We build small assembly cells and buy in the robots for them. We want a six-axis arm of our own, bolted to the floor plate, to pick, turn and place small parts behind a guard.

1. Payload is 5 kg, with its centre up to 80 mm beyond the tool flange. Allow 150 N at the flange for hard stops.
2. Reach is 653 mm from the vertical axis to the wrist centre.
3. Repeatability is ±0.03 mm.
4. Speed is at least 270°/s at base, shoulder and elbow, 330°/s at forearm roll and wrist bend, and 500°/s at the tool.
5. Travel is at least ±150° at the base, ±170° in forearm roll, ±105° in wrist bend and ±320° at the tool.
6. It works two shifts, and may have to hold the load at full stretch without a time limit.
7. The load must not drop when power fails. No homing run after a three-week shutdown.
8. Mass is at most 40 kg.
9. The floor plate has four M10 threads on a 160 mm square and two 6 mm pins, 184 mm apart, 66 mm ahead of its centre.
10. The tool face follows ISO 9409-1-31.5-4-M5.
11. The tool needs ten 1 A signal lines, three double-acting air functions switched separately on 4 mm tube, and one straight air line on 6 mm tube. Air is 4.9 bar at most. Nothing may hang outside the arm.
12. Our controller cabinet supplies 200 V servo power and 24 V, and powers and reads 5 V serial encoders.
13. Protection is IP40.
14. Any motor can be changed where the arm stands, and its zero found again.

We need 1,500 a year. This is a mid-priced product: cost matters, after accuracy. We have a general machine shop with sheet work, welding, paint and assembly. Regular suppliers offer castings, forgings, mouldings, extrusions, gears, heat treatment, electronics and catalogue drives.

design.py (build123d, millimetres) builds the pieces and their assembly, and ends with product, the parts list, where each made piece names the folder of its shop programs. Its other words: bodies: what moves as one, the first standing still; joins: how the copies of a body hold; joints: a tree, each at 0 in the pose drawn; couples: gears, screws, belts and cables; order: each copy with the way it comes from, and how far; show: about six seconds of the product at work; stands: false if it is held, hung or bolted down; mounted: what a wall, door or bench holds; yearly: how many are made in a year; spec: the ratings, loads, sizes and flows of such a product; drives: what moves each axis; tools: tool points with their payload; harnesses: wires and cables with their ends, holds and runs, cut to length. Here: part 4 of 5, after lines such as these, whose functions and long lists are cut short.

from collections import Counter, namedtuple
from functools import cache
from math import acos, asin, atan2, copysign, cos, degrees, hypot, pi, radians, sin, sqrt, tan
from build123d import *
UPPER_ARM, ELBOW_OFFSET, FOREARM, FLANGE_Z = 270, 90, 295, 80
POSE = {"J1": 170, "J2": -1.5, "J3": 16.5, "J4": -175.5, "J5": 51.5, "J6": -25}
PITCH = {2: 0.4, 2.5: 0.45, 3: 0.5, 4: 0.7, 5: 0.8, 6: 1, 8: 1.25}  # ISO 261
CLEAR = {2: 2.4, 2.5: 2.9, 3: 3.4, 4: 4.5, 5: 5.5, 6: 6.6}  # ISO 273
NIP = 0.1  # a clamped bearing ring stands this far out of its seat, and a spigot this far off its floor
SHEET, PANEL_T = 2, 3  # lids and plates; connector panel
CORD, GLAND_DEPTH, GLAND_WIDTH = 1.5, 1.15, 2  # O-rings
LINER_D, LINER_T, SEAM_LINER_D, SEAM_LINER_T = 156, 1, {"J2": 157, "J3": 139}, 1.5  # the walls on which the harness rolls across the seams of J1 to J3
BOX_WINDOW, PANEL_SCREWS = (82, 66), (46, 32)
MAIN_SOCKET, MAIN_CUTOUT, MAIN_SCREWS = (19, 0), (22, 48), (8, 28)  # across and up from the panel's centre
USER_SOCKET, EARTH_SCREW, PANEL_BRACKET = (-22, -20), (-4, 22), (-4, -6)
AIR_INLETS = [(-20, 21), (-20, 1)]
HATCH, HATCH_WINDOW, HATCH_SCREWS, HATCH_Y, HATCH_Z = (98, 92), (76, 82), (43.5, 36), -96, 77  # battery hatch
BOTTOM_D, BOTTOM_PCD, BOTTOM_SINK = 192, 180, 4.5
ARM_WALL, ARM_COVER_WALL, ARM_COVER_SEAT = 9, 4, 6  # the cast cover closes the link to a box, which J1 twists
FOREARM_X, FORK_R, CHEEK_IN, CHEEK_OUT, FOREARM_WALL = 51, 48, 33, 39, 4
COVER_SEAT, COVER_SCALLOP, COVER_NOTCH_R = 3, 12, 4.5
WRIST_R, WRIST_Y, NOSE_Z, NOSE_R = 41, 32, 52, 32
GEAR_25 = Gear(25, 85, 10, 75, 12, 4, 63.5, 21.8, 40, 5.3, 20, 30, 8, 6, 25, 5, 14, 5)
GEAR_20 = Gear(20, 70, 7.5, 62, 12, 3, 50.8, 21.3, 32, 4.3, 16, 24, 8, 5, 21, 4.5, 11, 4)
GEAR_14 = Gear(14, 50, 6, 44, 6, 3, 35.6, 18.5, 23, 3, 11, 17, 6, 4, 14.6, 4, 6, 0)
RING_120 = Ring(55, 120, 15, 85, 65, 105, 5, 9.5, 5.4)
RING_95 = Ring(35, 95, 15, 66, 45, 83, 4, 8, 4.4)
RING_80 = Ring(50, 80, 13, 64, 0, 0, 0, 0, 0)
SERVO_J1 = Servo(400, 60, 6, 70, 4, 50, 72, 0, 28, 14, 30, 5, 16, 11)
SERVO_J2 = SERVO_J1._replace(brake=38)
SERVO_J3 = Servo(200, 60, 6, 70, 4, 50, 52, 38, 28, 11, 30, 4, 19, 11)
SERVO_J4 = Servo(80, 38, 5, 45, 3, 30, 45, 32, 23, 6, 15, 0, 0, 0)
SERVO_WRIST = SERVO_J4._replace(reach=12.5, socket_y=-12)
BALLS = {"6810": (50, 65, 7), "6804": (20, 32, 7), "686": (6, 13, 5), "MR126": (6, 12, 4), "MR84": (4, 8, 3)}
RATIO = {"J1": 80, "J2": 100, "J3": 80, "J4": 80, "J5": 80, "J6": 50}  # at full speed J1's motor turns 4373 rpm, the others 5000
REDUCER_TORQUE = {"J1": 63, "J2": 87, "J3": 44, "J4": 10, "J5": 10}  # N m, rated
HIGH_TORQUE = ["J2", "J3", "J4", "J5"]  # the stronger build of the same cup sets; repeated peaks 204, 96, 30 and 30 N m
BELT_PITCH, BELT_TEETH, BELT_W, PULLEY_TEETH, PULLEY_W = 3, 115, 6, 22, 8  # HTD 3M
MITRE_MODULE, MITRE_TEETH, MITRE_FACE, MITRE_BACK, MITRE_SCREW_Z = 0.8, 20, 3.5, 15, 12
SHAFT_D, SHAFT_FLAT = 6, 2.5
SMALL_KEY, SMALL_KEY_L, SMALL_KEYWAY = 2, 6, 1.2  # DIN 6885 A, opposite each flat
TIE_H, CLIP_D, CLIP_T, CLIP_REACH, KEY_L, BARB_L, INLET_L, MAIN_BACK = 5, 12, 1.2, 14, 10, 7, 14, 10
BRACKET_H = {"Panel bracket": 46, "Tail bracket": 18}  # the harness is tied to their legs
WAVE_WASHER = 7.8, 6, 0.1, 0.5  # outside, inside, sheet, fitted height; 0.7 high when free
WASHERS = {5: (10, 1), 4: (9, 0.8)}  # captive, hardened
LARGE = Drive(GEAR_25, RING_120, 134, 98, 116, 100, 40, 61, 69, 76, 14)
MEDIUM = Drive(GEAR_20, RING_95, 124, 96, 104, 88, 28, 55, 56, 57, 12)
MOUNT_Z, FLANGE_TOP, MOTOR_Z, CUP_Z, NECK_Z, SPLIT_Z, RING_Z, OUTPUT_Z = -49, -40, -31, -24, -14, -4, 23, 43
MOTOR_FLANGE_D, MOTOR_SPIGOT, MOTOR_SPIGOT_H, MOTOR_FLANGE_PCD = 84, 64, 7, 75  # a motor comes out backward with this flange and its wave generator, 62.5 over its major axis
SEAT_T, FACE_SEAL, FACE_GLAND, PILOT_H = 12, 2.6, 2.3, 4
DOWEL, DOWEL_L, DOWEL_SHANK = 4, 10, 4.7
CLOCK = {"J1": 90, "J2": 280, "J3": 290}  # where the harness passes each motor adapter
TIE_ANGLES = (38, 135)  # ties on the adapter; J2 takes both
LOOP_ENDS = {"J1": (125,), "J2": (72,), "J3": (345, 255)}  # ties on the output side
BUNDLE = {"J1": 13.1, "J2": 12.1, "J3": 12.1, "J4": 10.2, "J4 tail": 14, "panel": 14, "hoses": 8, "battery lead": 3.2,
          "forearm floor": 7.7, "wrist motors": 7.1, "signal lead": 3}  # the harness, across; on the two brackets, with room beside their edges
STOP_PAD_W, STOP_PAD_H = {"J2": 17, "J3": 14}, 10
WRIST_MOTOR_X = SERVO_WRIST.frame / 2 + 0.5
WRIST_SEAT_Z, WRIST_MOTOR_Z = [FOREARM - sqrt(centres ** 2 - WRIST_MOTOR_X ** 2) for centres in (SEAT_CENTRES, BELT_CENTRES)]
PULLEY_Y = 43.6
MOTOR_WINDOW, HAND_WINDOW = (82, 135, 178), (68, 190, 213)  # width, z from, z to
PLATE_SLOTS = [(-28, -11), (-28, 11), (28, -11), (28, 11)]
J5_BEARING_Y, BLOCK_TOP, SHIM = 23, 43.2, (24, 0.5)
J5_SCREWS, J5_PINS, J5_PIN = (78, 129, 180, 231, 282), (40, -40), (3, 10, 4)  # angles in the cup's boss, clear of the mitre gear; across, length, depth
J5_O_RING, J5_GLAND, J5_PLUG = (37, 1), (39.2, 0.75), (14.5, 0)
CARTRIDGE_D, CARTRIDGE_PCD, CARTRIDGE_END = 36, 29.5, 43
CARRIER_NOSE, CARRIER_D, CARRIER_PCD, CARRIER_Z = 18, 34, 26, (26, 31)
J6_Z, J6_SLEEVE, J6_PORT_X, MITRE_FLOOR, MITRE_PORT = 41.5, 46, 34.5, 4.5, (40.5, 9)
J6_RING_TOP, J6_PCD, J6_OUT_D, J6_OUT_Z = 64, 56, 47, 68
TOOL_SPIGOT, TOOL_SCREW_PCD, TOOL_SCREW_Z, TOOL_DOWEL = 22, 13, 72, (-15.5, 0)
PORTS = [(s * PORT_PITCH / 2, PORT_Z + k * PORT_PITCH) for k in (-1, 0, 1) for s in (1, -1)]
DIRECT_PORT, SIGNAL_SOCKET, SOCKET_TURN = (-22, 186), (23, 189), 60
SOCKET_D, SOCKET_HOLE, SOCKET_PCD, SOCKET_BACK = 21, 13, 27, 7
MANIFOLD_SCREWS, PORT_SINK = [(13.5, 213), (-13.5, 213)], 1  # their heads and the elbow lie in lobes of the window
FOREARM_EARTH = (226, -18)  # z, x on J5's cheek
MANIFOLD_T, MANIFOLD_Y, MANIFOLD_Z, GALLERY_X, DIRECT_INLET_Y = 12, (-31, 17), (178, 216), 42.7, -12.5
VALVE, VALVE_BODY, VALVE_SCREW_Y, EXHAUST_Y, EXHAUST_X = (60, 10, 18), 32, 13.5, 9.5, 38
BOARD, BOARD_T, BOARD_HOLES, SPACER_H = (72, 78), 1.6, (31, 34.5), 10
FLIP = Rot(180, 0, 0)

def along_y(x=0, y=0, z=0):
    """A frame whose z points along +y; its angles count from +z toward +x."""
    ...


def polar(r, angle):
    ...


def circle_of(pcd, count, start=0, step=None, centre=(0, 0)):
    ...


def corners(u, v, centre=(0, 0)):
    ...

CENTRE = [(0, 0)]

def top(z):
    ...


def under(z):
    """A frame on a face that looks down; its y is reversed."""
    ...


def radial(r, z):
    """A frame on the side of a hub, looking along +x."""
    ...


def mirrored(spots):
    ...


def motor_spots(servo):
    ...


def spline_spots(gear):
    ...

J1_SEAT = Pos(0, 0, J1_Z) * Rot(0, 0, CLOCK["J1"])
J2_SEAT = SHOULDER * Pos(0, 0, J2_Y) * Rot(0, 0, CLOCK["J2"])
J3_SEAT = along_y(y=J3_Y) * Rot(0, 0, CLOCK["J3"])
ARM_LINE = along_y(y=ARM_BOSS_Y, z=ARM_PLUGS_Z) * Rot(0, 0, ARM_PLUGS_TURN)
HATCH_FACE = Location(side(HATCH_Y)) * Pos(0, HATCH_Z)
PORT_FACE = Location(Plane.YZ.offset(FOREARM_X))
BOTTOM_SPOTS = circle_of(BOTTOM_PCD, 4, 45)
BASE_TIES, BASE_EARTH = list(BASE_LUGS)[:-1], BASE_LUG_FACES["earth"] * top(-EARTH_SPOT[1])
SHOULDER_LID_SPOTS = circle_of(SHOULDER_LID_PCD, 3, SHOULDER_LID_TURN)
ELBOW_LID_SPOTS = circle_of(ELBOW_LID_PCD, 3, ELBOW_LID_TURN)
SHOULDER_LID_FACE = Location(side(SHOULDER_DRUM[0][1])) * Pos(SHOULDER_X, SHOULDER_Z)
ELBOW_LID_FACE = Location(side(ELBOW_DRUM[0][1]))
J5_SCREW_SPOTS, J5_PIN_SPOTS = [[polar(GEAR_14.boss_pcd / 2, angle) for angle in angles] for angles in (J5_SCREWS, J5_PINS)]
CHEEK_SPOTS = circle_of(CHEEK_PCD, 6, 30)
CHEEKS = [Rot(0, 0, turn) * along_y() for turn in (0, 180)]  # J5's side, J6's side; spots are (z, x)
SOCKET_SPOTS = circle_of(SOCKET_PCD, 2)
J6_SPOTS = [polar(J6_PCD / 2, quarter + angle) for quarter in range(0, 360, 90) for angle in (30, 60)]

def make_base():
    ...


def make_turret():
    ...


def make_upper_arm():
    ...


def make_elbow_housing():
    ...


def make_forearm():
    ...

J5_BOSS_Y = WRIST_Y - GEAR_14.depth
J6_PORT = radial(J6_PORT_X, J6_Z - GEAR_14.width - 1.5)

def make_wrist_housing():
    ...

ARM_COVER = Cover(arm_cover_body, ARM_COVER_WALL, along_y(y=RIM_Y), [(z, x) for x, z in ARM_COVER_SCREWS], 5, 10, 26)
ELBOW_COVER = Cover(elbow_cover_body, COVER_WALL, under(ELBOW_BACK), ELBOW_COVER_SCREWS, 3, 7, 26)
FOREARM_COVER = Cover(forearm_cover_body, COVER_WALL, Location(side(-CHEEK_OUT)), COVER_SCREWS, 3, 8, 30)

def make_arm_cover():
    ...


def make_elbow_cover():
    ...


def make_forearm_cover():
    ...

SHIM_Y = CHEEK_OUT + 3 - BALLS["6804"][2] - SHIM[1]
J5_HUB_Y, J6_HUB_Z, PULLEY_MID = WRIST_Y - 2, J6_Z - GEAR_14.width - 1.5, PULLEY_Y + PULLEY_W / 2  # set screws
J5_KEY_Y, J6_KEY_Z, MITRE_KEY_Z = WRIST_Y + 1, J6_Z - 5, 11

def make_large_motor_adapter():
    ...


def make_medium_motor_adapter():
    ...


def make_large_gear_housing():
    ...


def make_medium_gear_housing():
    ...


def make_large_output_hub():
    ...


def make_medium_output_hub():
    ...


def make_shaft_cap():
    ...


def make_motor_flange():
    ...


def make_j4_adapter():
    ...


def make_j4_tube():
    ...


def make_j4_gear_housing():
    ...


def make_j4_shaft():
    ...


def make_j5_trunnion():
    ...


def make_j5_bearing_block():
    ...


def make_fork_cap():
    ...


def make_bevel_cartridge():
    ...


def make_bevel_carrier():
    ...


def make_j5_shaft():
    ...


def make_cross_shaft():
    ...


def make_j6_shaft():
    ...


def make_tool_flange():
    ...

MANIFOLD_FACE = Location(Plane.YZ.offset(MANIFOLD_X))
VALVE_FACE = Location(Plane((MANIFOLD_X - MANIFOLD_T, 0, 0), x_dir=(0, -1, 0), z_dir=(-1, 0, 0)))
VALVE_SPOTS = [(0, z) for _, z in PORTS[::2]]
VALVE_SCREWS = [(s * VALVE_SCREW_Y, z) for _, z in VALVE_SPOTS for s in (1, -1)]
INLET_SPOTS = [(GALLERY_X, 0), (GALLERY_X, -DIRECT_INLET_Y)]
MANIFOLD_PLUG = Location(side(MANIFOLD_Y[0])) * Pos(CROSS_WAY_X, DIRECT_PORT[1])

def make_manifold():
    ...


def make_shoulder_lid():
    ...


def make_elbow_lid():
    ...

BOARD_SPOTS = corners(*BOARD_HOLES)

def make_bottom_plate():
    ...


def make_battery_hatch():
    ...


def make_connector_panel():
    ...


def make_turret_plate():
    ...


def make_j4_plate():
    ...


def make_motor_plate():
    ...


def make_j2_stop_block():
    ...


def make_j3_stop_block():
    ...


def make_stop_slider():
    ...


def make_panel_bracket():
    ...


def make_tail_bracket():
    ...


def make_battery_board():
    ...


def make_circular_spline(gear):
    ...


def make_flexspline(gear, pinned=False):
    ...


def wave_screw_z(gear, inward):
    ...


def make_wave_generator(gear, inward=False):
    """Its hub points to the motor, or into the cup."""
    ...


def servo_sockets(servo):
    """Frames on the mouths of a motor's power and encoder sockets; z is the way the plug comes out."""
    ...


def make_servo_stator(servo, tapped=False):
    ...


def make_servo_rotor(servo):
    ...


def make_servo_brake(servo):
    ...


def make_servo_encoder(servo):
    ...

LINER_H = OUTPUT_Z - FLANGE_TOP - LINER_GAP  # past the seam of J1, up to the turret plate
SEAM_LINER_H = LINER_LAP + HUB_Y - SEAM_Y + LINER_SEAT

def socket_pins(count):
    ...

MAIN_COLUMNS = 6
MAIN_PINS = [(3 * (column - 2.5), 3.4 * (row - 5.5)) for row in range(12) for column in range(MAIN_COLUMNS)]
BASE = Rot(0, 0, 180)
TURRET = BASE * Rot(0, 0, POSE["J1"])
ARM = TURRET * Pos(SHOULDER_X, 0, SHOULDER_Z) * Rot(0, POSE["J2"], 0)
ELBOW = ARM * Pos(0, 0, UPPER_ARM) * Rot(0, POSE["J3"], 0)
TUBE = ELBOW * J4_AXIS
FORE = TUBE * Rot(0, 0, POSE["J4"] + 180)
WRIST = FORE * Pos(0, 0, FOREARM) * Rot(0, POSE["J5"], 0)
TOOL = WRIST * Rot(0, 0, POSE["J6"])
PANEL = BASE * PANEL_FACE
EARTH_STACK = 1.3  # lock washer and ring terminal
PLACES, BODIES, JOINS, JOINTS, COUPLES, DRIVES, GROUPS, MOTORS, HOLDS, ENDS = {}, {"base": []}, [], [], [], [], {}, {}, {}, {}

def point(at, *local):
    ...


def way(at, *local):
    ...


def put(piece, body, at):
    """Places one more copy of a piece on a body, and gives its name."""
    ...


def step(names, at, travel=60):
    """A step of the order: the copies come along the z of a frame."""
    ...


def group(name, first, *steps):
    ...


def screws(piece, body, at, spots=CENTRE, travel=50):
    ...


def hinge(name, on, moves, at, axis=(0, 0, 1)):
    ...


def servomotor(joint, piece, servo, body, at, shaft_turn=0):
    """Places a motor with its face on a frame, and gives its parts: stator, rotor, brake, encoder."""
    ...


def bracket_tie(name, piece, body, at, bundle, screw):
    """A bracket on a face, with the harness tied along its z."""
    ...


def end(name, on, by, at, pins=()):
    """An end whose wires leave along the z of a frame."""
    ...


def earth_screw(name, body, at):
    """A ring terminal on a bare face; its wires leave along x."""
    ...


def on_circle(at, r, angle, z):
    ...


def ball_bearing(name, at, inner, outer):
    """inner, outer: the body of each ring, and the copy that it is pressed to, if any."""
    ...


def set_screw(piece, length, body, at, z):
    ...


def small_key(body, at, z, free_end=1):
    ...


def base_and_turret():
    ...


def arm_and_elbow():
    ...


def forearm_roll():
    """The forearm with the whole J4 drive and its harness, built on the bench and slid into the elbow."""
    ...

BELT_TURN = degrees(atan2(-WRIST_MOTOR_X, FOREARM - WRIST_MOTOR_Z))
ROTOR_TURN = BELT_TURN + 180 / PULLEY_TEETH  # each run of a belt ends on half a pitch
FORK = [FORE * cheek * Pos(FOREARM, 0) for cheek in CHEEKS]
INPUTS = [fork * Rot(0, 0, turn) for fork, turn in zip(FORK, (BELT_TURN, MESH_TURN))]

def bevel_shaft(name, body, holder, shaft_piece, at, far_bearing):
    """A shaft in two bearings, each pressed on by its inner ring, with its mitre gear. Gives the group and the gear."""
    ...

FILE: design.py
def wrist():
    (left, right), far, near = FORK, *[WRIST * cheek for cheek in CHEEKS]
    hinge("J5", "forearm", "wrist", left)
    hinge("J5 input", "forearm", "J5 input", left)
    hinge("J6", "wrist", "flange", WRIST * top(J6_RING_TOP))
    housing, cap, shaft = put("Wrist housing", "wrist", WRIST), put("Fork cap", "forearm", right), put("J5 shaft", "J5 input", INPUTS[0])
    carrier, driven = bevel_shaft("bevel carrier", "J6 input", put("Bevel carrier", "wrist", WRIST), "J6 shaft", WRIST, CARRIER_Z[1])
    crossing, driver = bevel_shaft("bevel cartridge", "cross shaft", put("Bevel cartridge", "wrist", near), "Cross shaft", INPUTS[1], CARTRIDGE_END)
    wave6, unit = put("J6 wave generator", "J6 input", WRIST * top(J6_Z)), [put("J6 reducer housing", "wrist", WRIST), put("J6 reducer output", "flange", TOOL)]
    wave5, cup = put("J5 wave generator", "J5 input", INPUTS[0] * under(WRIST_Y)), put("J5 flexspline", "wrist", far * under(WRIST_Y))
    pins = step([put("Spring pin", "wrist", on_circle(far, GEAR_14.boss_pcd / 2, angle, J5_BOSS_Y + J5_PIN[1] - J5_PIN[2] + NIP)) for angle in J5_PINS], far)
    flange, dowel = put("Tool flange", "flange", TOOL), put("Dowel", "flange", TOOL * Pos(*TOOL_DOWEL) * under(J6_OUT_Z + DOWEL_SHANK + NIP))
    JOINS.extend([[dowel, flange, "press"], *[[pin, housing, "press"] for pin in pins["put"]]])
    COUPLES.extend([
        {"follows": "J5 input", "drive": "J5", "ratio": -RATIO["J5"], "between": [wave5, cup], "unit": True},
        {"follows": "J6 input", "drive": "J6", "ratio": -RATIO["J6"], "between": [wave6, unit[1]], "unit": True},
        {"follows": "cross shaft", "drive": "J6 input", "ratio": -1, "between": [driver, driven]}])
    head = group(
        "wrist", housing,
        step(ball_bearing("6810", left * top(J5_BEARING_Y), ("forearm",), ("wrist", housing)), left),
        step(carrier, WRIST),
        screws("Screw M3x10", "wrist", WRIST * top(CARRIER_Z[1]), circle_of(CARRIER_PCD, 4, 45)),
        small_key("J6 input", WRIST, J6_KEY_Z),
        step(wave6, WRIST),
        set_screw("Set screw M2.5x4", 4, "J6 input", WRIST, J6_HUB_Z),
        *[screws("Set screw M4x5", "wrist", WRIST * port * top(-1)) for port in (J6_PORT, radial(*MITRE_PORT))])
    block, locating = put("J5 bearing block", "forearm", left), ball_bearing("MR126", left * top(WRIST_Y + GEAR_14.width + 0.3), ("J5 input", shaft), ("forearm",))
    JOINS.append([locating[1], block, "glue"])  # retaining compound: this bearing takes the wave generator's thrust, and the small one floats
    inlet = group(
        "J5 input", shaft,
        step(locating, left),
        small_key("J5 input", INPUTS[0], J5_KEY_Y, -1),
        step(wave5, left * FLIP),
        set_screw("Set screw M2.5x4", 4, "J5 input", INPUTS[0], J5_HUB_Y),
        step(ball_bearing("MR84", left * top(J5_BOSS_Y), ("J5 input", shaft), ("wrist",)), left * FLIP))
    end_cap = group("fork cap", cap, step(ball_bearing("6804", right * top(SHIM_Y + SHIM[1]), ("wrist",), ("forearm", cap)), right * FLIP))
    o_rings = [step(put(f"O ring {J5_O_RING[0]}", "forearm", left * top(y)), left) for y in (WRIST_Y - J5_GLAND[1] / 2, WRIST_Y + GEAR_14.width + J5_GLAND[1] / 2)]
    return [
        step(head, FORE, 110),
        step(put("J5 trunnion", "forearm", left), left),
        screws("Button screw M3x8", "forearm", left * top(CHEEK_OUT + 3), CHEEK_SPOTS),
        step(crossing, right),
        screws("Screw M3x12", "wrist", near * top(MITRE_BACK + 6), circle_of(CARTRIDGE_PCD, 4, 45)),
        step(put("Shim", "wrist", right * top(SHIM_Y)), right),  # chosen to the measured gap, for 0.02 of preload on the two bearings of J5
        step(end_cap, right),
        screws("Button screw M3x8", "forearm", right * top(CHEEK_OUT + 3), CHEEK_SPOTS),
        step(cup, left),
        screws("Screw M4x12", "wrist", far * top(J5_BOSS_Y + GEAR_14.boss_t), J5_SCREW_SPOTS),
        pins,
        o_rings[0],
        step(put("J5 circular spline", "forearm", left * under(WRIST_Y)), left),
        step(put("Wave washer", "wrist", far * top(J5_BOSS_Y - WAVE_WASHER[3])), left),
        step(inlet, left),
        o_rings[1],
        step(block, left),
        screws("Screw M3x16", "forearm", left * top(BLOCK_TOP), spline_spots(GEAR_14)),
        screws("Button screw M3x4", "forearm", left * top(BLOCK_TOP), [J5_PLUG]),
        step(put(f"O ring {J6_SLEEVE}", "wrist", WRIST * top(NOSE_Z - GLAND_DEPTH / 2)), WRIST),
        step(group("flange unit", unit, screws("Bright screw M3x8", "wrist", WRIST * top(J6_RING_TOP), circle_of(J6_PCD, 4))), WRIST),  # sold with these screws in
        screws("Screw M3x16", "wrist", WRIST * top(J6_RING_TOP - 1.5), J6_SPOTS),
        step(group("tool flange", flange, step(dowel, TOOL * FLIP)), TOOL),
        screws("Screw M3x10", "flange", TOOL * top(TOOL_SCREW_Z), circle_of(TOOL_SCREW_PCD, 6))]


def round_socket(piece, body, at):
    return [step([put(piece, body, at), put(f"{piece} insert", body, at)], at), screws("Screw M2.5x5", body, at * top(2), SOCKET_SPOTS)]


def air_and_signals():
    ports, outside, inside = FORE * MANIFOLD_FACE, FORE * PORT_FACE, FORE * VALVE_FACE
    valves = group(
        "valves", put("Manifold", "forearm", FORE),
        screws("Set screw M4x4", "forearm", FORE * MANIFOLD_PLUG),
        step([put("Valve", "forearm", inside * Pos(*spot)) for spot in VALVE_SPOTS], inside),
        screws("Screw M2x20", "forearm", inside * top(VALVE[2] - 2), VALVE_SCREWS))
    return [
        *round_socket("Signal socket", "forearm", outside * Pos(*SIGNAL_SOCKET) * Rot(0, 0, SOCKET_TURN)),
        {"put": [valves], "path": [way(FORE, -12, 0, 0), way(FORE, 0, 0, MOTOR_WINDOW[1] + 2.5 - MANIFOLD_Z[0]), way(FORE, 0, -100, 0)]},
        screws("Bright screw M3x8", "forearm", outside * top(-PORT_SINK), MANIFOLD_SCREWS),
        *[{"put": [put("Hose barb", "forearm", FORE * under(MANIFOLD_Z[0]) * Pos(*spot))], "path": [way(FORE, 0, 0, -15), way(FORE, -20, 0, 0), way(FORE, 0, -80, 0)]} for spot in INLET_SPOTS],
        *[step([put(piece, "forearm", ports * Pos(*spot)) for piece in ("Air outlet", "Air outlet collar")], ports) for spot in PORTS],
        screws("Air elbow", "forearm", ports, [DIRECT_PORT]),
        *earth_screw("forearm", "forearm", FORE * CHEEKS[0] * Pos(*FOREARM_EARTH, CHEEK_OUT) * Rot(0, 0, 180))]


def belt_drive(joint, cheek, driven, body):
    """A wrist motor on its slotted plate, with the belt to a shaft on the J5 axis."""
    axis = FORE * cheek * Pos(WRIST_MOTOR_Z, WRIST_MOTOR_X)
    face, rotor = axis * top(CHEEK_OUT), f"{joint} rotor"
    seats = [axis * Rot(0, 0, ROTOR_TURN) * top(PULLEY_Y), driven * top(PULLEY_Y)]
    pulleys = [put(piece, owner, at) for piece, owner, at in zip(("Pulley", "Plain pulley"), (rotor, body), seats)]
    belt = put("Belt", "forearm", axis * Rot(0, 0, BELT_TURN) * top(PULLEY_MID - BELT_W / 2))
    COUPLES.append({"follows": rotor, "drive": body, "between": pulleys, "belt": belt})
    motor = group(
        f"{joint} motor", servomotor(joint, "Wrist motor", SERVO_WRIST, "forearm", face, ROTOR_TURN),
        step(put("Motor plate", "forearm", face), face),
        screws("Button screw M3x6", "forearm", face * top(SHEET), motor_spots(SERVO_WRIST)))
    return [
        step(motor, face, 130),
        screws("Button screw M3x8", "forearm", face * Pos(WRIST_SEAT_Z - WRIST_MOTOR_Z, 0, SHEET), PLATE_SLOTS),
        small_key(rotor, face * Rot(0, 0, ROTOR_TURN), SERVO_WRIST.reach - PULLEY_W / 2),
        small_key(body, driven, PULLEY_MID),
        step(pulleys, face),
        *[set_screw("Set screw M3x5", 5, owner, at, PULLEY_W / 2) for owner, at in zip((rotor, body), seats)],
        {"put": [belt], "in_place": "wound"}]  # an endless belt, hung on the flanged pulley, slid sideways onto the plain one and tightened by sliding the plate


def base_fittings():
    floor, door, outside = BASE * top(BOTTOM_SINK), BASE * HATCH_FACE, PANEL * top(PANEL_T)
    main, user, earth = mirrored([MAIN_SOCKET, USER_SOCKET, EARTH_SCREW])
    behind = door * Rot(0, 180, 0)
    hatch = group(
        "battery hatch", put("Battery hatch", "base", door),
        screws("Spacer", "base", behind, BOARD_SPOTS),
        screws("Button screw M3x6", "base", door * top(SHEET), BOARD_SPOTS),
        step(put("Battery board", "base", behind * top(SPACER_H)), behind),
        screws("Button screw M3x6", "base", behind * top(SPACER_H + BOARD_T), BOARD_SPOTS))
    panel = group(
        "panel", put("Connector panel", "base", PANEL),
        screws("Main socket", "base", outside, [main]),
        screws("Screw M3x6", "base", outside * top(3), corners(*MAIN_SCREWS, main)),
        *round_socket("User socket", "base", outside * Pos(*user)),
        screws("Air inlet", "base", outside, mirrored(AIR_INLETS)),
        screws("Air inlet nut", "base", PANEL * FLIP, AIR_INLETS),
        screws("Earth stud", "base", outside, [earth]),
        screws("Earth lock washer", "base", PANEL * Pos(*earth) * FLIP),
        screws("Earth nut", "base", PANEL * Pos(*earth) * under(-EARTH_STACK)),
        *bracket_tie("panel", "Panel bracket", "base", PANEL * FLIP * Pos(*PANEL_BRACKET), BUNDLE["panel"], "Button screw M3x6"))
    return [
        step(panel, PANEL),
        screws("Screw M4x10", "base", outside, corners(*PANEL_SCREWS)),
        *earth_screw("base", "base", BASE * BASE_EARTH * Rot(0, 0, 140)),
        step(hatch, door),
        screws("Button screw M3x8", "base", door * top(SHEET), corners(*HATCH_SCREWS)),
        step(put("Bottom plate", "base", floor * top(-SHEET)), BASE * FLIP),
        screws("Button screw M3x8", "base", floor * under(-SHEET), BOTTOM_SPOTS)]


def covers():
    steps = []
    for piece, body, at, spots in (("Shoulder lid", "turret", TURRET * SHOULDER_LID_FACE, SHOULDER_LID_SPOTS), ("Elbow lid", "elbow", ELBOW * ELBOW_LID_FACE, ELBOW_LID_SPOTS)):
        steps += [step(put(piece, body, at), at), screws("Button screw M3x8", body, at * top(SHEET), spots)]
    for piece, body, at, cover, screw, seat in (
            ("Arm cover", "upper arm", ARM, ARM_COVER, "Screw M5x14", ARM_COVER_SEAT),
            ("Elbow cover", "elbow", ELBOW, ELBOW_COVER, "Button screw M3x8", COVER_SEAT),
            ("Forearm cover", "forearm", FORE, FOREARM_COVER, "Button screw M3x8", COVER_SEAT),
            ("Forearm cover", "forearm", FORE * Rot(0, 0, 180), FOREARM_COVER, "Button screw M3x8", COVER_SEAT)):
        steps += [step(put(piece, body, at), at * cover.at), screws(screw, body, at * cover.at * top(seat), cover.spots)]
    return steps


STEPS = [
    *base_and_turret(), *arm_and_elbow(), *forearm_roll(), *wrist(), *air_and_signals(),
    *belt_drive("J5", CHEEKS[0], INPUTS[0], "J5 input"), *belt_drive("J6", CHEEKS[1], INPUTS[1], "cross shaft"),
    *base_fittings(), *covers()]
DRIVES[-1]["with"] = "J5"  # the J6 belt passes the wrist's pivot


# ---------------------------------------------------------------- Harnesses
# The controller, with the fuses of every rail, stands in a cabinet of its own; its stop button opens the drives' contactor and the brake supply,
# so the brakes close. Through the main socket, which has a column of pins for each motor, and an earthed row and the row of screens between 200 V and the rest:
#   200 V three-phase from one amplifier for each motor: J1 and J2 2.8 A (8.4 A peak), J3 1.6 A (4.8 A), J4 to J6 0.9 A (2.7 A); U, V, W and PE as 600 V singles to "Jn power"
#   24 V brake outputs, 0.3 A each for J2 to J6: two more wires to "Jn power"
#   RS-485 for each encoder: a screened twisted pair to "Jn encoder", whose drain wire has a contact of its own in every plug
#   5 V, 0.1 A for each encoder: two AWG24 wires to "Jn encoder", which lose 0.07 V on the way to the wrist
# PE: an AWG18 wire from the panel to the base and from link to link, two ends in each 2.5 mm2 ring; with the motors' earth wires beside it, 0.06 ohm to the forearm
# From the battery board: 3.6 V, held to 36 mA by a resistor, 50 uA for each encoder's turn counter: two more wires to "Jn encoder"
# Through the user socket: ten lines of 1 A to the signal socket on the forearm; 24 V common (pin 12) and six outputs of 15 mA (pins 13 to 18) to the valves' coils
# Air, 3.9 bar and 4.9 at most: one hose to the valves' gallery, and one straight through, 6 mm at both fittings and 4 mm between
# The harnesses part in base, upper arm, elbow and forearm; 200 V has plug pairs of its own in the first three

SECTIONS = {"Panel": "@panel", "Turret": "@turret plate", "Elbow": "@J3 reducer", "Forearm": "@J4 shaft", "Signal": "Signal socket-1"}  # each is laid after this step
PARTINGS = ["base", "arm", "elbow", "forearm"]
MOTOR_SECTION = {"J1": "Panel", "J2": "Turret", "J3": "Elbow", "J4": "Elbow", "J5": "Forearm", "J6": "Forearm"}
MOTOR_WIRE = {400: (22, 2.8), 200: (24, 1.6), 80: (26, 0.9)}  # AWG, amps
DATA_CABLE = "1x2x0.05 screened twisted-pair robot cable", 2.6
WIRES, CABLES, PINS_USED, PAIRS = {name: [] for name in SECTIONS}, {name: [] for name in SECTIONS}, Counter(), {}


def breakout(name, at, place, along):
    HOLDS[name] = {"at": point(at, *place), "along": way(at, *along)}


def via(at, *places):
    return [point(at, *place) for place in places]


def round_axis(at, *places):
    """Points from (angle, radius, z)."""
    return [point(at, *polar(r, angle), z) for angle, r, z in places]


def single(gauge, colour):
    return f"AWG{gauge} PTFE flex 600 V {colour}"


def stretches(plug, source, target, last, first="Panel"):
    """A line from an end and its pins to another, harness by harness. It takes the next free pins of each plug pair on its way."""
    names = list(SECTIONS)
    for k in range(names.index(first), names.index(last)):
        pair = f"{PARTINGS[k]} {'encoders' if plug == 'battery' and k else plug}"  # beyond the base, the encoders' housings have room for the battery wires
        stop = pair, [PINS_USED[pair] + n for n in range(1, len(source[1]) + 1)]
        PINS_USED[pair] = stop[1][-1]
        yield names[k], source, stop
        source = stop
    yield last, source, target


def wire(net, plug, source, target, sections, *kind):
    for section, (a, (a_pin,)), (b, (b_pin,)) in stretches(plug, (source[0], source[1:]), (target[0], target[1:]), *sections):
        WIRES[section].append([net, f"{a}.{a_pin}", f"{b}.{b_pin}", *kind])


def cable(kind, d, cores, amps, plug, source, target, last):
    for section, (a, a_pins), (b, b_pins) in stretches(plug, source, target, last):
        CABLES[section].append({"kind": kind, "d": d, "from": a, "to": b,
                                "cores": [[net, str(m), str(n), colour, amps * (colour != "drain")] for (net, colour), m, n in zip(cores.items(), a_pins, b_pins)]})


def main_pins(column, *rows):
    return [MAIN_COLUMNS * row + column + 1 for row in rows]


def connect_panel():
    main, user, earth = mirrored([MAIN_SOCKET, USER_SOCKET, EARTH_SCREW])
    end("main", "Main socket-1", "solder", PANEL * Pos(*main) * under(PANEL_T - MAIN_BACK), MAIN_PINS)
    end("user", "User socket-1", "solder", PANEL * Pos(*user) * under(PANEL_T - SOCKET_BACK), [(0.7 * u, 0.7 * v) for u, v in socket_pins(18)])
    end("signal", "Signal socket-1", "solder", FORE * PORT_FACE * Pos(*SIGNAL_SOCKET) * under(-SOCKET_BACK), [(0.7 * u, 0.7 * v) for u, v in socket_pins(10)])
    ENDS["earth"] = {"on": "Earth stud-1", "by": "ring M4", "at": point(PANEL, *earth, -0.5), "out": way(PANEL, 0, 1, 0), "row": way(PANEL, 0, 0, -1),
                     "after": f"Earth lock washer-{len(PLACES['Earth lock washer']) - 1}"}
    ENDS["battery"] = {"board": "Battery board-1", "ref": "J1", "after": "Battery board-1"}
    wire("PE", "power", ("main", *main_pins(0, 4)), ("earth", 1), ["Panel"], single(18, "green-yellow"))
    rings = [("earth", "Panel"), ("base earth", "Panel"), ("turret earth", "Turret"), ("arm earth", "Turret"), ("elbow earth", "Elbow"), ("forearm earth", "Forearm")]
    for (source, first), (target, last) in zip(rings, rings[1:]):
        wire("PE", "power", (source, 1), (target, 1), [last, first], single(18, "green-yellow"))
    for n in range(1, 11):
        wire(f"USER{n}", "lines", ("user", n), ("signal", n), ["Signal"], single(28, "grey"), 1)
    for n, spot in enumerate(VALVE_SPOTS, 1):
        end(f"valve {n}", f"Valve-{n}", "JST PH 3", FORE * VALVE_FACE * Pos(*spot, VALVE[2] + 2))
        ENDS[f"valve {n}"]["keyed"] = "numbered sleeve"
        common, first = ((f"valve {n - 1}", 2), "Forearm") if n > 1 else (("user", 12), "Panel")
        wire("VALVE COM", "lines", common, (f"valve {n}", 2), ["Forearm", first], single(30, "orange"), 0.05)
        for k, coil in enumerate("AB"):
            wire(f"VALVE{n}{coil}", "lines", ("user", 11 + 2 * n + k), (f"valve {n}", 1 + 2 * k), ["Forearm"], single(30, "violet"), 0.015)
    for n, (inlet, barb) in enumerate(zip(mirrored(AIR_INLETS), INLET_SPOTS), 1):
        end(f"air {n} in", f"Air inlet-{n}", "fitting", PANEL * Pos(*inlet) * under(PANEL_T - INLET_L))
        end(f"air {n} out", f"Hose barb-{n}", "fitting", FORE * under(MANIFOLD_Z[0] - BARB_L) * Pos(*barb))
        CABLES["Turret"].append({"kind": "PU hose 4", "d": 4, "from": f"air {n} in", "to": f"arm air {n} in"})
        CABLES["Elbow"].append({"kind": "PU hose 4", "d": 4, "from": f"arm air {n} out", "to": f"elbow air {n} in"})
        CABLES["Forearm"].append({"kind": "soft PTFE hose 4x2.5, 200 C", "d": 4, "from": f"elbow air {n} out", "to": f"air {n} out"})  # it passes the hot wrist motors


def connect_motors():
    for k, (joint, (servo, at, parts)) in enumerate(MOTORS.items()):
        power, encoder, section = f"{joint} power", f"{joint} encoder", MOTOR_SECTION[joint]
        for name, on, plug, mouth in zip((power, encoder), (parts[2 if servo.brake else 0], parts[-1 if servo.key else 2]), ("Micro-Fit 2x3", "DF11 2x4"), servo_sockets(servo)):
            end(name, on, plug, at * mouth)
            ENDS[name]["keyed"] = "numbered sleeve"
        gauge, amps = MOTOR_WIRE[servo.watts]
        for row, (net, colour) in enumerate({f"{joint} U": "red", f"{joint} V": "white", f"{joint} W": "black", "PE": "green-yellow"}.items()):
            wire(net, "power", ("main", *main_pins(k, row)), (power, row + 1), [section], single(gauge, colour), amps * (net != "PE"))
        cable(*DATA_CABLE, {f"{joint} SD+": "blue", f"{joint} SD-": "white", f"{joint} SCREEN": "drain"}, 0.03,
              "encoders", ("main", main_pins(k, 6, 7, 5)), (encoder, [3, 4, 7]), section)
        for n, (pole, supply, colour, cell_colour) in enumerate((("+", "+5V", "red", "orange"), ("-", "0V", "black", "brown")), 1):
            wire(supply, "encoders", ("main", *main_pins(k, 7 + n)), (encoder, n), [section], single(24, colour), 0.1)
            wire(f"BAT{pole}", "battery", ("battery", 2 * k + n), (encoder, 4 + n), [section], single(28, cell_colour), 0.001)
            if servo.brake:
                wire(f"{joint} BRAKE{pole}", "lines", ("main", *main_pins(k, 9 + n)), (power, 4 + n), [section], single(28, "yellow"), 0.3)


def plug_pairs(parting, body, at, places):
    """Inline pairs along the x of a frame, with their rows along its y."""
    sections = list(SECTIONS)[PARTINGS.index(parting):][:2]
    for plug, place in places.items():
        name = f"{parting} {plug}"
        for section, other, out in zip(sections, sections[::-1], (-1, 1)):
            PAIRS[section, name] = {"body": body, "by": f"{'Micro-Fit' if plug == 'power' else 'DF11'} 2x{(PINS_USED[name] + 1) // 2}",
                                    "at": point(at, *place), "out": way(at, out, 0, 0), "row": way(at, 0, 1, 0), "mates": f"{other}.{name}"}


connect_motors()
connect_panel()
SEATS = {"J1": BASE * J1_SEAT, "J2": TURRET * J2_SEAT, "J3": ELBOW * J3_SEAT}
LINE = ARM * ARM_LINE
BASE_PLUGS, ARM_PLUGS, ELBOW_PLUGS = [dict(zip(("power", "encoders", "lines", "battery"), levels)) for levels in ((46, 56, 64, 72), (8, 17, -1), (-20, -29, -37))]
plug_pairs("base", "base", BASE * Pos(-10, 0, 48) * Rot(-90, 0, 0), {plug: (0, 0, y) for plug, y in BASE_PLUGS.items()})
plug_pairs("arm", "upper arm", LINE, {plug: (0, -12, h) for plug, h in ARM_PLUGS.items()})

plug_pairs("elbow", "elbow", TUBE * Rot(0, 0, 180), {plug: (-2, 35, z) for plug, z in ELBOW_PLUGS.items()})
plug_pairs("forearm", "forearm", FORE * Pos(-1, 24, 128), {"lines": (0, 0, 0)})
breakout("J2 motor", TURRET, (12, -12, 288), (0.1, 0.75, 0.65))
breakout("forearm", FORE, (15, -8, 121), (0.15, 0.3, 0.95))
THROUGH_SEAT = [(-30, -69), (-18, -60), (0, -45), (18, -33)]  # angle, z


def through_seat(joint, *radii):
    return round_axis(SEATS[joint], *[(angle, r, z) for (angle, z), r in zip(THROUGH_SEAT[-len(radii):], radii)])


def rolling_loop(joint, radii, start, turn_at, turned):
    """Out along the floor of a joint's chamber, up in a U, and back under its ceiling. turned: how far the output stands from its zero."""
    low, high, (r0, r1) = FLANGE_TOP + BUNDLE[joint] / 2 + 1, OUTPUT_Z - BUNDLE[joint] / 2 - 1, radii
    rise, leave_at = (high - low) / 2, round(LOOP_ENDS[joint][0] + turned - CLOCK[joint]) % 360
    bend = [(turn_at + degrees(rise * sin(radians(a)) / r1), min(r1, r0 + (r1 - r0) * a / 90), low + rise - rise * cos(radians(a))) for a in range(0, 181, 30)]
    return round_axis(SEATS[joint], *[(a, r0, low) for a in range(start + 30, turn_at - 9, 20)], *bend, *[(a, r1, high) for a in range(turn_at - 20, leave_at + 20, -20)])


ARM_LEADS = (44, 49, 51, 42, 37)  # from each clip to the plug pairs and the union between them
RUNS = {
    "Panel": [
        ["main", 36, "panel"], ["user", 60, *via(BASE, (-108, -8, 34)), "panel"], ["earth", 68, *via(BASE, (-118, -3, 54)), "panel"],
        ["battery", 130, *via(BASE, (14, -58, 36), (22, -56, 20), (10, -72, 16), (-14, -76, 32)), "battery lead"],  # long enough to lay the hatch down
        ["battery lead", 106, *via(BASE, (-56, -42, 45), (-54, -6, 44), (-66, 11, 44)), "panel"],
        ["panel", 80, *via(BASE, (-66, 10, 41), (-54, -16, 30)), "base earth"],
        ["panel", 100, *via(BASE, (-64, 20, 62), (-50, 16, 96)), "J1 power"],
        ["panel", 100, *via(BASE, (-64, 10, 56), (-50, -4, 80)), "J1 encoder"],
        *[["panel", length, f"base {plug}"] for plug, length in zip(BASE_PLUGS, (80, 90, 95, 100))]],
    "Turret": [
        *[[f"base {plug}", 53, "base"] for plug in BASE_PLUGS],
        ["air 1 in", 145, *via(BASE, (-88, -16, 60), (-70, 4, 28), (-64, 38, 20)), "hoses"],
        ["air 2 in", 130, *via(BASE, (-90, -14, 42), (-74, 12, 22), (-67, 40, 20)), "hoses"],
        ["hoses", 110, *via(BASE, (-16, 73, 20), (12, 74, 28)), "base"],
        ["base", 90, *round_axis(BASE, (36, 76, 46), (23, 76, 64), (31, 76, 82)), "riser"],
        ["riser", 115, *round_axis(BASE, (58, 70, 90)), *through_seat("J1", 61, 59, 61), "J1 in"],
        ["J1 in", 346, *rolling_loop("J1", (68, 69.5), TIE_ANGLES[0], 218, POSE["J1"]), "J1 out"],
        ["J1 out", 145, *round_axis(TURRET, (102, 65, 202), (86, 62, 213), (70, 58, 223), (45, 55, 228), (20, 54, 228.5)), "turret"],
        ["turret", 70, *round_axis(TURRET, (325, 50, 222)), "turret earth"],
        ["turret", 108, *via(TURRET, (52, -22, 234), (42, -33, 251), (24, -26, 271)), "J2 motor"],  # clear of the grease gun's way to J1
        ["J2 motor", 75, *via(TURRET, (22, 2, 306), (33, -8, 324)), "J2 power"],
        ["J2 motor", 115, *via(TURRET, (18, -2, 308), (22, -20, 335), (34, -42, 350)), "J2 encoder"],
        ["J2 motor", 125, *through_seat("J2", 57, 58, 58, 59), "J2 in"],
        ["J2 in", 105, *round_axis(SEATS["J2"], *[(a, 60, -29) for a in (60, 85, 110)]), "J2 loop"],
        ["J2 loop", 293, *rolling_loop("J2", (60, 70), TIE_ANGLES[1], 222, POSE["J2"]), "J2 out"],
        ["J2 out", 98, *round_axis(ARM * along_y(), (52, 71, 115), (38, 74, 126), (24, 86, 131)), "arm low"],
        ["arm low", 61, *via(LINE, (-24, -6, 12), (-18, -22, 5)), "arm earth"],
        *[["arm low", length, f"arm {plug}"] for plug, length in zip((*ARM_PLUGS, "air 1 in", "air 2 in"), ARM_LEADS)]],
    "Elbow": [
        *[[f"arm {plug}", length, "arm high"] for plug, length in zip((*ARM_PLUGS, "air 1 out", "air 2 out"), ARM_LEADS)],
        ["arm high", 88, *round_axis(ARM * along_y(z=UPPER_ARM), (201, 76, 128), (215, 63, 117), (235, 57, 108)), "J3 slot"],
        ["J3 slot", 95, *round_axis(ARM * along_y(z=UPPER_ARM), *[(a, 57, 106) for a in (280, 300, 320)]), "J3 out"],
        ["J3 in", 287, *rolling_loop("J3", (55, 58), TIE_ANGLES[0], 126, -POSE["J3"]), "J3 out"],
        ["elbow", 98, *through_seat("J3", 55, 55, 55), "J3 in"],
        ["elbow", 122, *via(ELBOW, (-52, -32, -8), (-40, -22, -28), (-26, -10, -40), (-14, 2, -44)), "J3 power"],
        ["elbow", 85, *via(ELBOW, (-55, -34, -6), (-44, -34, -24), (-28, -36, -29)), "J3 encoder"],
        ["elbow", 85, *via(ELBOW, (-58, -30, -8), (-52, -20, -26), (-50, -5, -38)), "J4 power"],
        ["elbow", 105, *via(ELBOW, (-56, -34, -10), (-49, -24, -32), (-49, -8, -48)), "J4 encoder"],
        ["elbow", 140, *via(ELBOW, (-60, -30, -10), (-56, -18, -36), (-56, -6, -60), (-68, 22, -68)), "elbow earth"],
        *[["elbow", length, *via(ELBOW, (-57, -34, -4), (-58, -38, z + 4)), f"elbow {plug}"] for (plug, z), length in zip(ELBOW_PLUGS.items(), (62, 78, 82))],
        *[["elbow", length, *via(ELBOW, (-56, y - 4, -10), (-54, y, -38)), f"elbow air {n} in"] for n, y, length in ((1, -37, 95), (2, -30, 90))]],
    "Forearm": [
        *[[f"elbow {plug}", length, "J4 tail"] for plug, length in zip(ELBOW_PLUGS, (31, 44, 50))],
        *[[f"elbow air {n} out", 66, *via(ELBOW, (-122, y, -30)), "J4 tail"] for n, y in ((1, -34), (2, -28))],
        ["J4 tail", 59, *round_axis(TUBE, (231, 37, 18), (244, 36, 34)), "J4 in"],
        ["J4 in", 660, *round_axis(TUBE, *[(a, 36.5, 41 + (a - 276) / 23) for a in range(306, 1207, 30)], (1240, 33, 83), (1275, 27, 85)), "J4 out"],
        ["J4 out", 64, *round_axis(FORE, (260, 22, 85), (284, 20, 87), (299, 17, 94), (312, 16, 103)), "forearm"],
        ["forearm", 76, *via(FORE, (21, -2, 132), (36, 2, 134), (43, 1, 147)), "air 1 out"],
        ["forearm", 74, *via(FORE, (22, -7, 132), (37, -9, 134), (43, -12, 147)), "air 2 out"],
        ["forearm", 55, *via(FORE, (10, 3, 132), (-3, 10, 131)), "forearm floor"],
        ["forearm floor", 60, *via(FORE, (-34, 14, 130), (-31, 25, 130)), "forearm lines"],
        ["forearm floor", 86, *via(FORE, (-39, 5, 135), (-43, 2, 150), (-43, 0, 168)), "wrist motors"],
        ["wrist motors", 80, *via(FORE, (-24, -6, 214), (2, -14, 202)), "J5 power"],
        ["wrist motors", 95, *via(FORE, (-24, -10, 217), (2, -25, 202)), "J5 encoder"],
        ["wrist motors", 70, *via(FORE, (-26, 6, 212), (-10, 13, 200)), "J6 power"],
        ["wrist motors", 85, *via(FORE, (-27, 10, 216), (-10, 24, 202)), "J6 encoder"],
        ["wrist motors", 70, *via(FORE, (-34, 8, 210), (-26, 22, 203), (-20, 36, 203)), "forearm earth"],
        *[["wrist motors", 80 - 5 * n, *via(FORE, (-28, 0, 210 + 2 * n), (-8, 0, z + 8 - 2 * n)), f"valve {n}"] for n, (_, z) in enumerate(VALVE_SPOTS, 1)]],
    "Signal": [
        ["forearm lines", 24, "signal lead"],
        ["signal lead", 90, *via(FORE, (41, 24, 133), (43, 28, 150), (43, 30, 166), (41, 30, 177), (35, 27, 184)), "signal"]],
}
LOOPS = ["J1 in", "J2 loop", "J3 in", "J4 in"]  # from these ties on the cables lie loose, smeared with cable grease, so that each bends by itself


def harness(name, after):
    stops = [stop for run in RUNS[name] for stop in (run[0], run[-1])]
    return {"name": name, "after": after, "wires": WIRES[name], "cables": CABLES[name],
            "ends": {stop: ENDS.get(stop) or PAIRS[name, stop] for stop in stops if stop not in HOLDS},
            "holds": {stop: HOLDS[stop] for stop in stops if stop in HOLDS},
            "runs": [{"via": run, "cover": "ties"} if run[0] in HOLDS and run[-1] in HOLDS and run[0] not in LOOPS else run for run in RUNS[name]]}


HARNESSES = [harness(*section) for section in SECTIONS.items()]


# ---------------------------------------------------------------- Parts list

WHITE, BLUE = "#f1ece0", "#243a7c"


def made(material, finish, *names):
    return {name: {"folder": name.lower().replace(" ", "_"), "material": material, "finish": finish} for name in names}


def bought(name, material, finish, grams, threads=None):
    return {"bought": name, "material": material, "finish": finish, "grams": grams, **({"threads": threads} if threads else {})}


def threads(d, at, length, spots=CENTRE, male=False, pitch=None):
    return [{"male": male, "d": d, "pitch": pitch or PITCH[d], "from": point(at, u, v, 0), "to": point(at, u, v, -length)} for u, v in spots]


def servo_pieces(piece, servo, grams, flange_threads=None):
    name = f"AC servomotor {servo.watts} W 200 V, {servo.frame} frame, shaft {servo.shaft} x {servo.reach}, 3000 rpm rated, 5000 at most, 17-bit absolute encoder"
    name += ", 24 V spring brake" * bool(servo.brake) + ", oil-tight front" * (servo == SERVO_J4)
    parts = {
        "stator": ("aluminium 6061", "black paint", flange_threads),
        "rotor": ("steel C45", "bright steel", servo.key and threads(4, top(servo.reach), 9)),
        "brake": ("steel C45", "grey steel", None),
        "encoder": ("PBT-GF30", "#8c1d18 plastic", None)}
    return {f"{piece} {part}": bought(name, material, finish, g, tapped) for (part, (material, finish, tapped)), g in zip(parts.items(), grams) if g}


def wave_thread(inward=False):
    return threads(2.5, radial(GEAR_14.hub / 2, wave_screw_z(GEAR_14, inward)), (GEAR_14.hub - SHAFT_D) / 2)


def gear_pieces(joint, gear, grams):
    name = f"strain wave reducer, {'high-torque ' * (joint in HIGH_TORQUE)}cup set {gear.size}, {RATIO[joint]} to 1, {REDUCER_TORQUE[joint]} N m"
    name += f", input bored {gear.shaft} with keyway, output holes {CLEAR[gear.boss_screw]}" + " and two pin holes, hub inward" * (joint == "J5")
    return {
        f"{joint} circular spline": bought(name, "cast iron", "grey steel", grams[0]),
        f"{joint} flexspline": bought(name, "alloy steel", "bright steel", grams[1]),
        f"{joint} wave generator": bought(name, "bearing steel", "bright steel", grams[2], None if gear.key else wave_thread(joint == "J5"))}


def ring_pieces(ring, grams):
    name = f"{'bolted ' * bool(ring.screw)}crossed roller bearing {ring.bore} x {ring.od} x {ring.width}, sealed"
    tapped = ring.screw and threads(ring.screw, top(ring.width), ring.width, circle_of(ring.inner_pcd, 8, 22.5))
    return {f"Roller bearing {ring.od} outer ring": bought(name, "bearing steel", "ground steel", grams[0]),
            f"Roller bearing {ring.od} inner ring": bought(name, "bearing steel", "ground steel", grams[1], tapped)}


def fasteners():
    kinds = {"Screw": ("ISO4762", "blackened steel"), "Bright screw": ("ISO4762", "zinc steel"), "Button screw": ("ISO7380", "zinc steel"),
             "Sunk screw": ("ISO10642", "blackened steel"), "Set screw": ("ISO4026", "blackened steel")}
    named = [(piece, *piece.rpartition(" ")[::2]) for piece in PLACES]
    return {piece: {"bought": f"{kinds[kind][0]} {size}", "finish": kinds[kind][1]} for piece, kind, size in named if kind in kinds}


J6_UNIT = "strain wave reducer, unit 14 with crossed roller output bearing, 50 to 1, 5.4 N m"
OUTLET = "miniature push-in fitting M5, 4 mm tube, round body, 10 bar"
PIECES = {
    **made("aluminium A356", f"{BLUE} paint", "Base"),  # the foundry delivers the castings solution-treated and aged to T6
    **made("aluminium A356", f"{WHITE} paint", "Turret", "Upper arm", "Arm cover", "Elbow housing", "Forearm", "Wrist housing"),
    **made("ABS V0", f"{WHITE} plastic", "Elbow cover", "Forearm cover"),
    **made("aluminium 5052-H32", f"{WHITE} paint", "Shoulder lid", "Elbow lid"),
    **made("aluminium 6061-T6", "aluminium", "Large motor adapter", "Medium motor adapter", "Motor flange", "Large gear housing", "Medium gear housing",
           "J4 adapter", "J4 tube", "J4 gear housing", "J5 bearing block", "Fork cap", "Bevel carrier", "Manifold"),
    **made("steel C45", "blackened steel", "Tool flange", "Large output hub", "Medium output hub", "Shaft cap",
           "J4 shaft", "J5 trunnion", "Bevel cartridge", "J5 shaft", "Cross shaft", "J6 shaft"),
    **made("alloy steel 42CrMo4", "blackened steel", "Stop slider", "J2 stop block", "J3 stop block"),
    **made("steel DC01", "zinc steel", "Bottom plate", "Motor plate"),
    **made("steel DC01", "black paint", "Connector panel"),
    **made("steel DC01", f"{BLUE} paint", "Battery hatch"),
    **made("mild steel S235", "zinc steel", "Turret plate"),
    **made("mild steel S235", "blackened steel", "J4 plate"),
    **made("FR4", "green plastic", "Battery board"),
    **made("steel DC01", "zinc steel", *BRACKET_H),
    **servo_pieces("J1 motor", SERVO_J1, (850, 330, 0, 110)),
    **servo_pieces("J2 motor", SERVO_J2, (850, 370, 460, 110)),
    **servo_pieces("J3 motor", SERVO_J3, (550, 270, 460, 110)),
    **servo_pieces("J4 motor", SERVO_J4, (250, 90, 190, 50)),
    **servo_pieces("Wrist motor", SERVO_WRIST, (250, 90, 190, 50), threads(3, top(0), SERVO_WRIST.flange, motor_spots(SERVO_WRIST))),
    **gear_pieces("J1", GEAR_25, (210, 84, 126)),
    **gear_pieces("J2", GEAR_25, (210, 84, 126)),
    **gear_pieces("J3", GEAR_20, (130, 56, 84)),
    **gear_pieces("J4", GEAR_14, (45, 18, 27)),
    **gear_pieces("J5", GEAR_14, (45, 18, 27)),
    "J6 reducer housing": bought(J6_UNIT, "bearing steel", "blackened steel", 205, threads(3, top(J6_RING_TOP), 9, circle_of(J6_PCD, 4))),
    "J6 reducer output": bought(J6_UNIT, "bearing steel", "blackened steel", 145, threads(3, top(J6_OUT_Z - 2), 5, circle_of(TOOL_SCREW_PCD, 6))),
    "J6 wave generator": bought(J6_UNIT, "bearing steel", "bright steel", 27, wave_thread()),
    **ring_pieces(RING_120, (631, 369)),
    **ring_pieces(RING_95, (371, 249)),
    **ring_pieces(RING_80, (157, 113)),
    **{f"Bearing {name} {ring} ring": bought("sealed ball bearing {}, {} x {} x {}, play C3".format(name, *BALLS[name]), "bearing steel", "ground steel", grams)
       for name, grams in (("6810", 26), ("6804", 9), ("686", 1.3), ("MR126", 0.9), ("MR84", 0.3)) for ring in ("inner", "outer")},
    **{piece: bought(f"timing pulley HTD 3M, 22 teeth, 6 mm belt, bore 6 with keyway, without {without}", "aluminium 6061", "aluminium", 6, threads(3, radial(8.5, PULLEY_W / 2), 5.5))
       for piece, without in (("Pulley", "hub"), ("Plain pulley", "hub and flanges"))},
    "Belt": bought("timing belt round-tooth 3 mm, 6 wide, endless, 345 long, 115 teeth", "rubber", "black rubber", 4.5),
    "Mitre gear": bought("mitre gear, module 0.8, 20 teeth, case-hardened, bore 6 with keyway", "alloy steel", "blackened steel", 7, threads(3, radial(6, MITRE_SCREW_Z), 3)),
    "Motor seal": bought("rotary shaft seal 17 x 28 x 6, type A, nbr", "rubber NBR", "black rubber", 5),
    "J4 seal": bought("rotary shaft seal 24 x 32 x 4, nbr", "rubber NBR", "black rubber", 3),
    **{f"O ring {bore}": {"bought": f"ORING {bore}x{CORD}", "material": "rubber NBR"} for bore in (GEAR_25.od, GEAR_20.od, MOTOR_SPIGOT, GEAR_14.od, J6_SLEEVE)},
    f"O ring {J5_O_RING[0]}": {"bought": "ORING {}x{}".format(*J5_O_RING), "material": "rubber NBR"},
    **{f"Face seal {drive.seal}": bought(f"four-lobed rotary seal {drive.seal} x {FACE_SEAL}, nbr", "rubber NBR", "black rubber", 0.024 * drive.seal) for drive in (LARGE, MEDIUM)},
    "Grease nipple": bought("grease nipple M6, DIN 71412 A, straight", "steel", "zinc steel", 3.1, threads(6, top(0), 5.5, male=True)),
    "Angled grease nipple": bought("grease nipple M6, DIN 71412 B, 45 degrees", "steel", "zinc steel", 6.5, threads(6, top(0), 5.5, male=True)),
    "Wave washer": {**bought("wave spring washer for bearing MR84, {} x {} x {}, 0.7 high, 5 N at {}".format(*WAVE_WASHER), "spring steel", "blackened steel", 0.015), "flexible": True},
    **{f"Key {size}": bought(f"parallel key DIN 6885 B {size} x {size} x {KEY_L}", "steel C45", "bright steel", 0.08 * size * size) for size in (5, 4)},
    "Key 2": bought(f"parallel key DIN 6885 A {SMALL_KEY} x {SMALL_KEY} x {SMALL_KEY_L}", "steel C45", "bright steel", 0.2),
    "Dowel": bought(f"diamond locating pin, shank {DOWEL} m6, head {DOWEL} g6, {DOWEL_L} long", "hardened steel, 60 HRC", "ground steel", 0.8),
    "Spring pin": bought("slotted spring pin ISO 8752 3 x 10, heavy duty, 6.32 kN", "spring steel", "blackened steel", 0.35),
    "Shim": bought(f"shim ring 20 x {SHIM[0]} x {SHIM[1]}, from a set in steps of 0.02", "spring steel", "bright steel", 0.5),
    **{f"Washer screw M{d}x30": bought(f"socket cap screw with captive hardened washer, M{d} x 30, class 12.9", "alloy steel", "blackened steel", grams, threads(d, top(0), 30 - WASHERS[d][1], male=True))
       for d, grams in ((5, 6.5), (4, 4))},
    "Stop buffer": bought("urethane strip 19 x 12, 95 Shore A, cut to length", "TPU", "black rubber", 16),
    **{f"{joint} stop pad": bought(f"urethane strip {STOP_PAD_W[joint]} x {STOP_PAD_H}, 95 Shore A, cut to length", "TPU", "black rubber", grams) for joint, grams in (("J2", 8), ("J3", 2.5))},
    "Liner": bought(f"polyamide wear strip {LINER_H:g} x {LINER_T}, cut to length", "PA6", "white plastic", 46),
    **{f"{joint} liner": bought(f"polyamide wear strip {SEAM_LINER_H} x {SEAM_LINER_T}, cut to length", "PA6", "black plastic", grams) for joint, grams in (("J2", 17), ("J3", 15))},
    "Hose union": bought("twin push-in union, 4 mm tube, with mounting lug, 10 bar", "PBT-GF30", "white plastic", 5),
    "Lifting eye": bought("eye bolt DIN580 M8, 140 kg, steel C15E, zinc-plated", "steel", "zinc steel", 50, threads(8, top(0), 13, male=True)),
    "Tie mount": bought("cable tie mount, saddle, M3", "PA6", "white plastic", 0.5),
    "Cable clip": bought(f"nylon P-clip {CLIP_D} mm, 10 wide, M4, black", "PA6", "black plastic", 1),
    "Valve": bought("pneumatic solenoid valve 5/2, 10 mm wide, for a manifold, with its gasket, 24 V DC 0.35 W, two coils", "aluminium 6061", "light grey plastic", 28),
    "Air outlet": bought(OUTLET, "brass", "nickel", 4, threads(5, top(0), 3, male=True)),
    "Air outlet collar": bought(OUTLET, "acetal (POM)", "white plastic", 0.2),
    "Air elbow": bought("miniature push-in elbow M5, 6 mm tube, 10 bar", "PBT-GF30", "white plastic", 6, threads(5, top(0), 3, male=True)),
    "Hose barb": bought("miniature hose fitting M5, 4 mm tube", "brass", "nickel", 2, threads(5, top(0), 3, male=True)),
    "Air inlet": bought("push-in bulkhead union M10x1, 6 to 4 mm tube, 10 bar", "brass", "nickel", 26, threads(10, top(0), 9, male=True, pitch=1)),
    "Air inlet nut": bought("panel nut M10x1", "brass", "nickel", 2, threads(10, top(4), 4, pitch=1)),
    **{f"{piece}{part}": bought(f"circular flange socket, {pins} pins, 30 V, 2 A", *look)
       for piece, pins in (("Signal socket", 10), ("User socket", 18)) for part, look in (("", ("zinc", "dark grey paint", 14)), (" insert", ("PBT-GF30", "#1f5aa8 plastic", 2)))},
    "Main socket": bought("rectangular panel connector, 72 solder-cup pins, 250 V 7.5 A, two locking pegs", "aluminium A380", "zinc steel", 110),
    "Spacer": bought(f"hexagon spacer M3 x {SPACER_H}, tapped through", "brass", "nickel", 1.6, threads(3, top(SPACER_H), SPACER_H)),
    "Earth stud": {"bought": "ISO7380 M4x10", "finish": "zinc steel"},
    "Earth screw": {"bought": "ISO7380 M4x8", "finish": "zinc steel"},
    "Earth lock washer": bought("serrated lock washer DIN 6798 A 4.3", "spring steel", "zinc steel", 0.1),
    "Earth nut": {"bought": "ISO4032 M4", "finish": "zinc steel"},
    **fasteners(),
}


def reach_to(seconds, *angles):
    return {"move": {joint: angle - POSE[joint] for joint, angle in zip(POSE, angles)}, "seconds": seconds}


def copies(piece, shape):
    return [at * shape for at in PLACES[piece]]


if __name__ == "__main__":
    assembly = Compound(children=[
        *copies("Base", make_base()),  # Base
        *copies("Turret", make_turret()),  # Turret
        *copies("Upper arm", make_upper_arm()),  # Upper arm
        *copies("Elbow housing", make_elbow_housing()),  # Elbow housing
        *copies("Forearm", make_forearm()),  # Forearm
        *copies("Wrist housing", make_wrist_housing()),  # Wrist housing
        *copies("Arm cover", make_arm_cover()),  # Arm cover
        *copies("Elbow cover", make_elbow_cover()),  # Elbow cover
        *copies("Forearm cover", make_forearm_cover()),  # Forearm cover
        *copies("Shoulder lid", make_shoulder_lid()),  # Shoulder lid
        *copies("Elbow lid", make_elbow_lid()),  # Elbow lid
        *copies("Large motor adapter", make_large_motor_adapter()),  # Large motor adapter
        *copies("Medium motor adapter", make_medium_motor_adapter()),  # Medium motor adapter
        *copies("Motor flange", make_motor_flange()),  # Motor flange
        *copies("Large gear housing", make_large_gear_housing()),  # Large gear housing
        *copies("Medium gear housing", make_medium_gear_housing()),  # Medium gear housing
        *copies("J4 adapter", make_j4_adapter()),  # J4 adapter
        *copies("J4 tube", make_j4_tube()),  # J4 tube
        *copies("J4 gear housing", make_j4_gear_housing()),  # J4 gear housing
        *copies("J5 bearing block", make_j5_bearing_block()),  # J5 bearing block
        *copies("Fork cap", make_fork_cap()),  # Fork cap
        *copies("Bevel carrier", make_bevel_carrier()),  # Bevel carrier
        *copies("Manifold", make_manifold()),  # Manifold
        *copies("Tool flange", make_tool_flange()),  # Tool flange
        *copies("Large output hub", make_large_output_hub()),  # Large output hub
        *copies("Medium output hub", make_medium_output_hub()),  # Medium output hub
        *copies("Shaft cap", make_shaft_cap()),  # Shaft cap
        *copies("J4 shaft", make_j4_shaft()),  # J4 shaft
        *copies("J5 trunnion", make_j5_trunnion()),  # J5 trunnion
        *copies("Bevel cartridge", make_bevel_cartridge()),  # Bevel cartridge
        *copies("J5 shaft", make_j5_shaft()),  # J5 shaft
        *copies("Cross shaft", make_cross_shaft()),  # Cross shaft
        *copies("J6 shaft", make_j6_shaft()),  # J6 shaft
        *copies("Bottom plate", make_bottom_plate()),  # Bottom plate
        *copies("Motor plate", make_motor_plate()),  # Motor plate
        *copies("Connector panel", make_connector_panel()),  # Connector panel
        *copies("Battery hatch", make_battery_hatch()),  # Battery hatch
        *copies("Turret plate", make_turret_plate()),  # Turret plate
        *copies("Stop slider", make_stop_slider()),  # Stop slider
        *copies("J2 stop block", make_j2_stop_block()),  # J2 stop block
        *copies("J3 stop block", make_j3_stop_block()),  # J3 stop block
        *copies("J4 plate", make_j4_plate()),  # J4 plate
        *copies("Panel bracket", make_panel_bracket()),  # Panel bracket
        *copies("Tail bracket", make_tail_bracket()),  # Tail bracket
        *copies("Battery board", make_battery_board()),  # Battery board
        *copies("J1 motor stator", make_servo_stator(SERVO_J1)),  # J1 motor stator
        *copies("J1 motor rotor", make_servo_rotor(SERVO_J1)),  # J1 motor rotor
        *copies("J1 motor encoder", make_servo_encoder(SERVO_J1)),  # J1 motor encoder
        *copies("J2 motor stator", make_servo_stator(SERVO_J2)),  # J2 motor stator
        *copies("J2 motor rotor", make_servo_rotor(SERVO_J2)),  # J2 motor rotor
        *copies("J2 motor brake", make_servo_brake(SERVO_J2)),  # J2 motor brake
        *copies("J2 motor encoder", make_servo_encoder(SERVO_J2)),  # J2 motor encoder
        *copies("J3 motor stator", make_servo_stator(SERVO_J3)),  # J3 motor stator
        *copies("J3 motor rotor", make_servo_rotor(SERVO_J3)),  # J3 motor rotor
        *copies("J3 motor brake", make_servo_brake(SERVO_J3)),  # J3 motor brake
        *copies("J3 motor encoder", make_servo_encoder(SERVO_J3)),  # J3 motor encoder
        *copies("J4 motor stator", make_servo_stator(SERVO_J4)),  # J4 motor stator
        *copies("J4 motor rotor", make_servo_rotor(SERVO_J4)),  # J4 motor rotor
        *copies("J4 motor brake", make_servo_brake(SERVO_J4)),  # J4 motor brake
        *copies("J4 motor encoder", make_servo_encoder(SERVO_J4)),  # J4 motor encoder
        *copies("Wrist motor stator", make_servo_stator(SERVO_WRIST, tapped=True)),  # Wrist motor stator
        *copies("Wrist motor rotor", make_servo_rotor(SERVO_WRIST)),  # Wrist motor rotor
        *copies("Wrist motor brake", make_servo_brake(SERVO_WRIST)),  # Wrist motor brake
        *copies("Wrist motor encoder", make_servo_encoder(SERVO_WRIST)),  # Wrist motor encoder
        *copies("J1 circular spline", make_circular_spline(GEAR_25)),  # J1 circular spline
        *copies("J1 flexspline", make_flexspline(GEAR_25)),  # J1 flexspline
        *copies("J1 wave generator", make_wave_generator(GEAR_25)),  # J1 wave generator
        *copies("J2 circular spline", make_circular_spline(GEAR_25)),  # J2 circular spline
        *copies("J2 flexspline", make_flexspline(GEAR_25)),  # J2 flexspline
        *copies("J2 wave generator", make_wave_generator(GEAR_25)),  # J2 wave generator
        *copies("J3 circular spline", make_circular_spline(GEAR_20)),  # J3 circular spline
        *copies("J3 flexspline", make_flexspline(GEAR_20)),  # J3 flexspline
        *copies("J3 wave generator", make_wave_generator(GEAR_20)),  # J3 wave generator
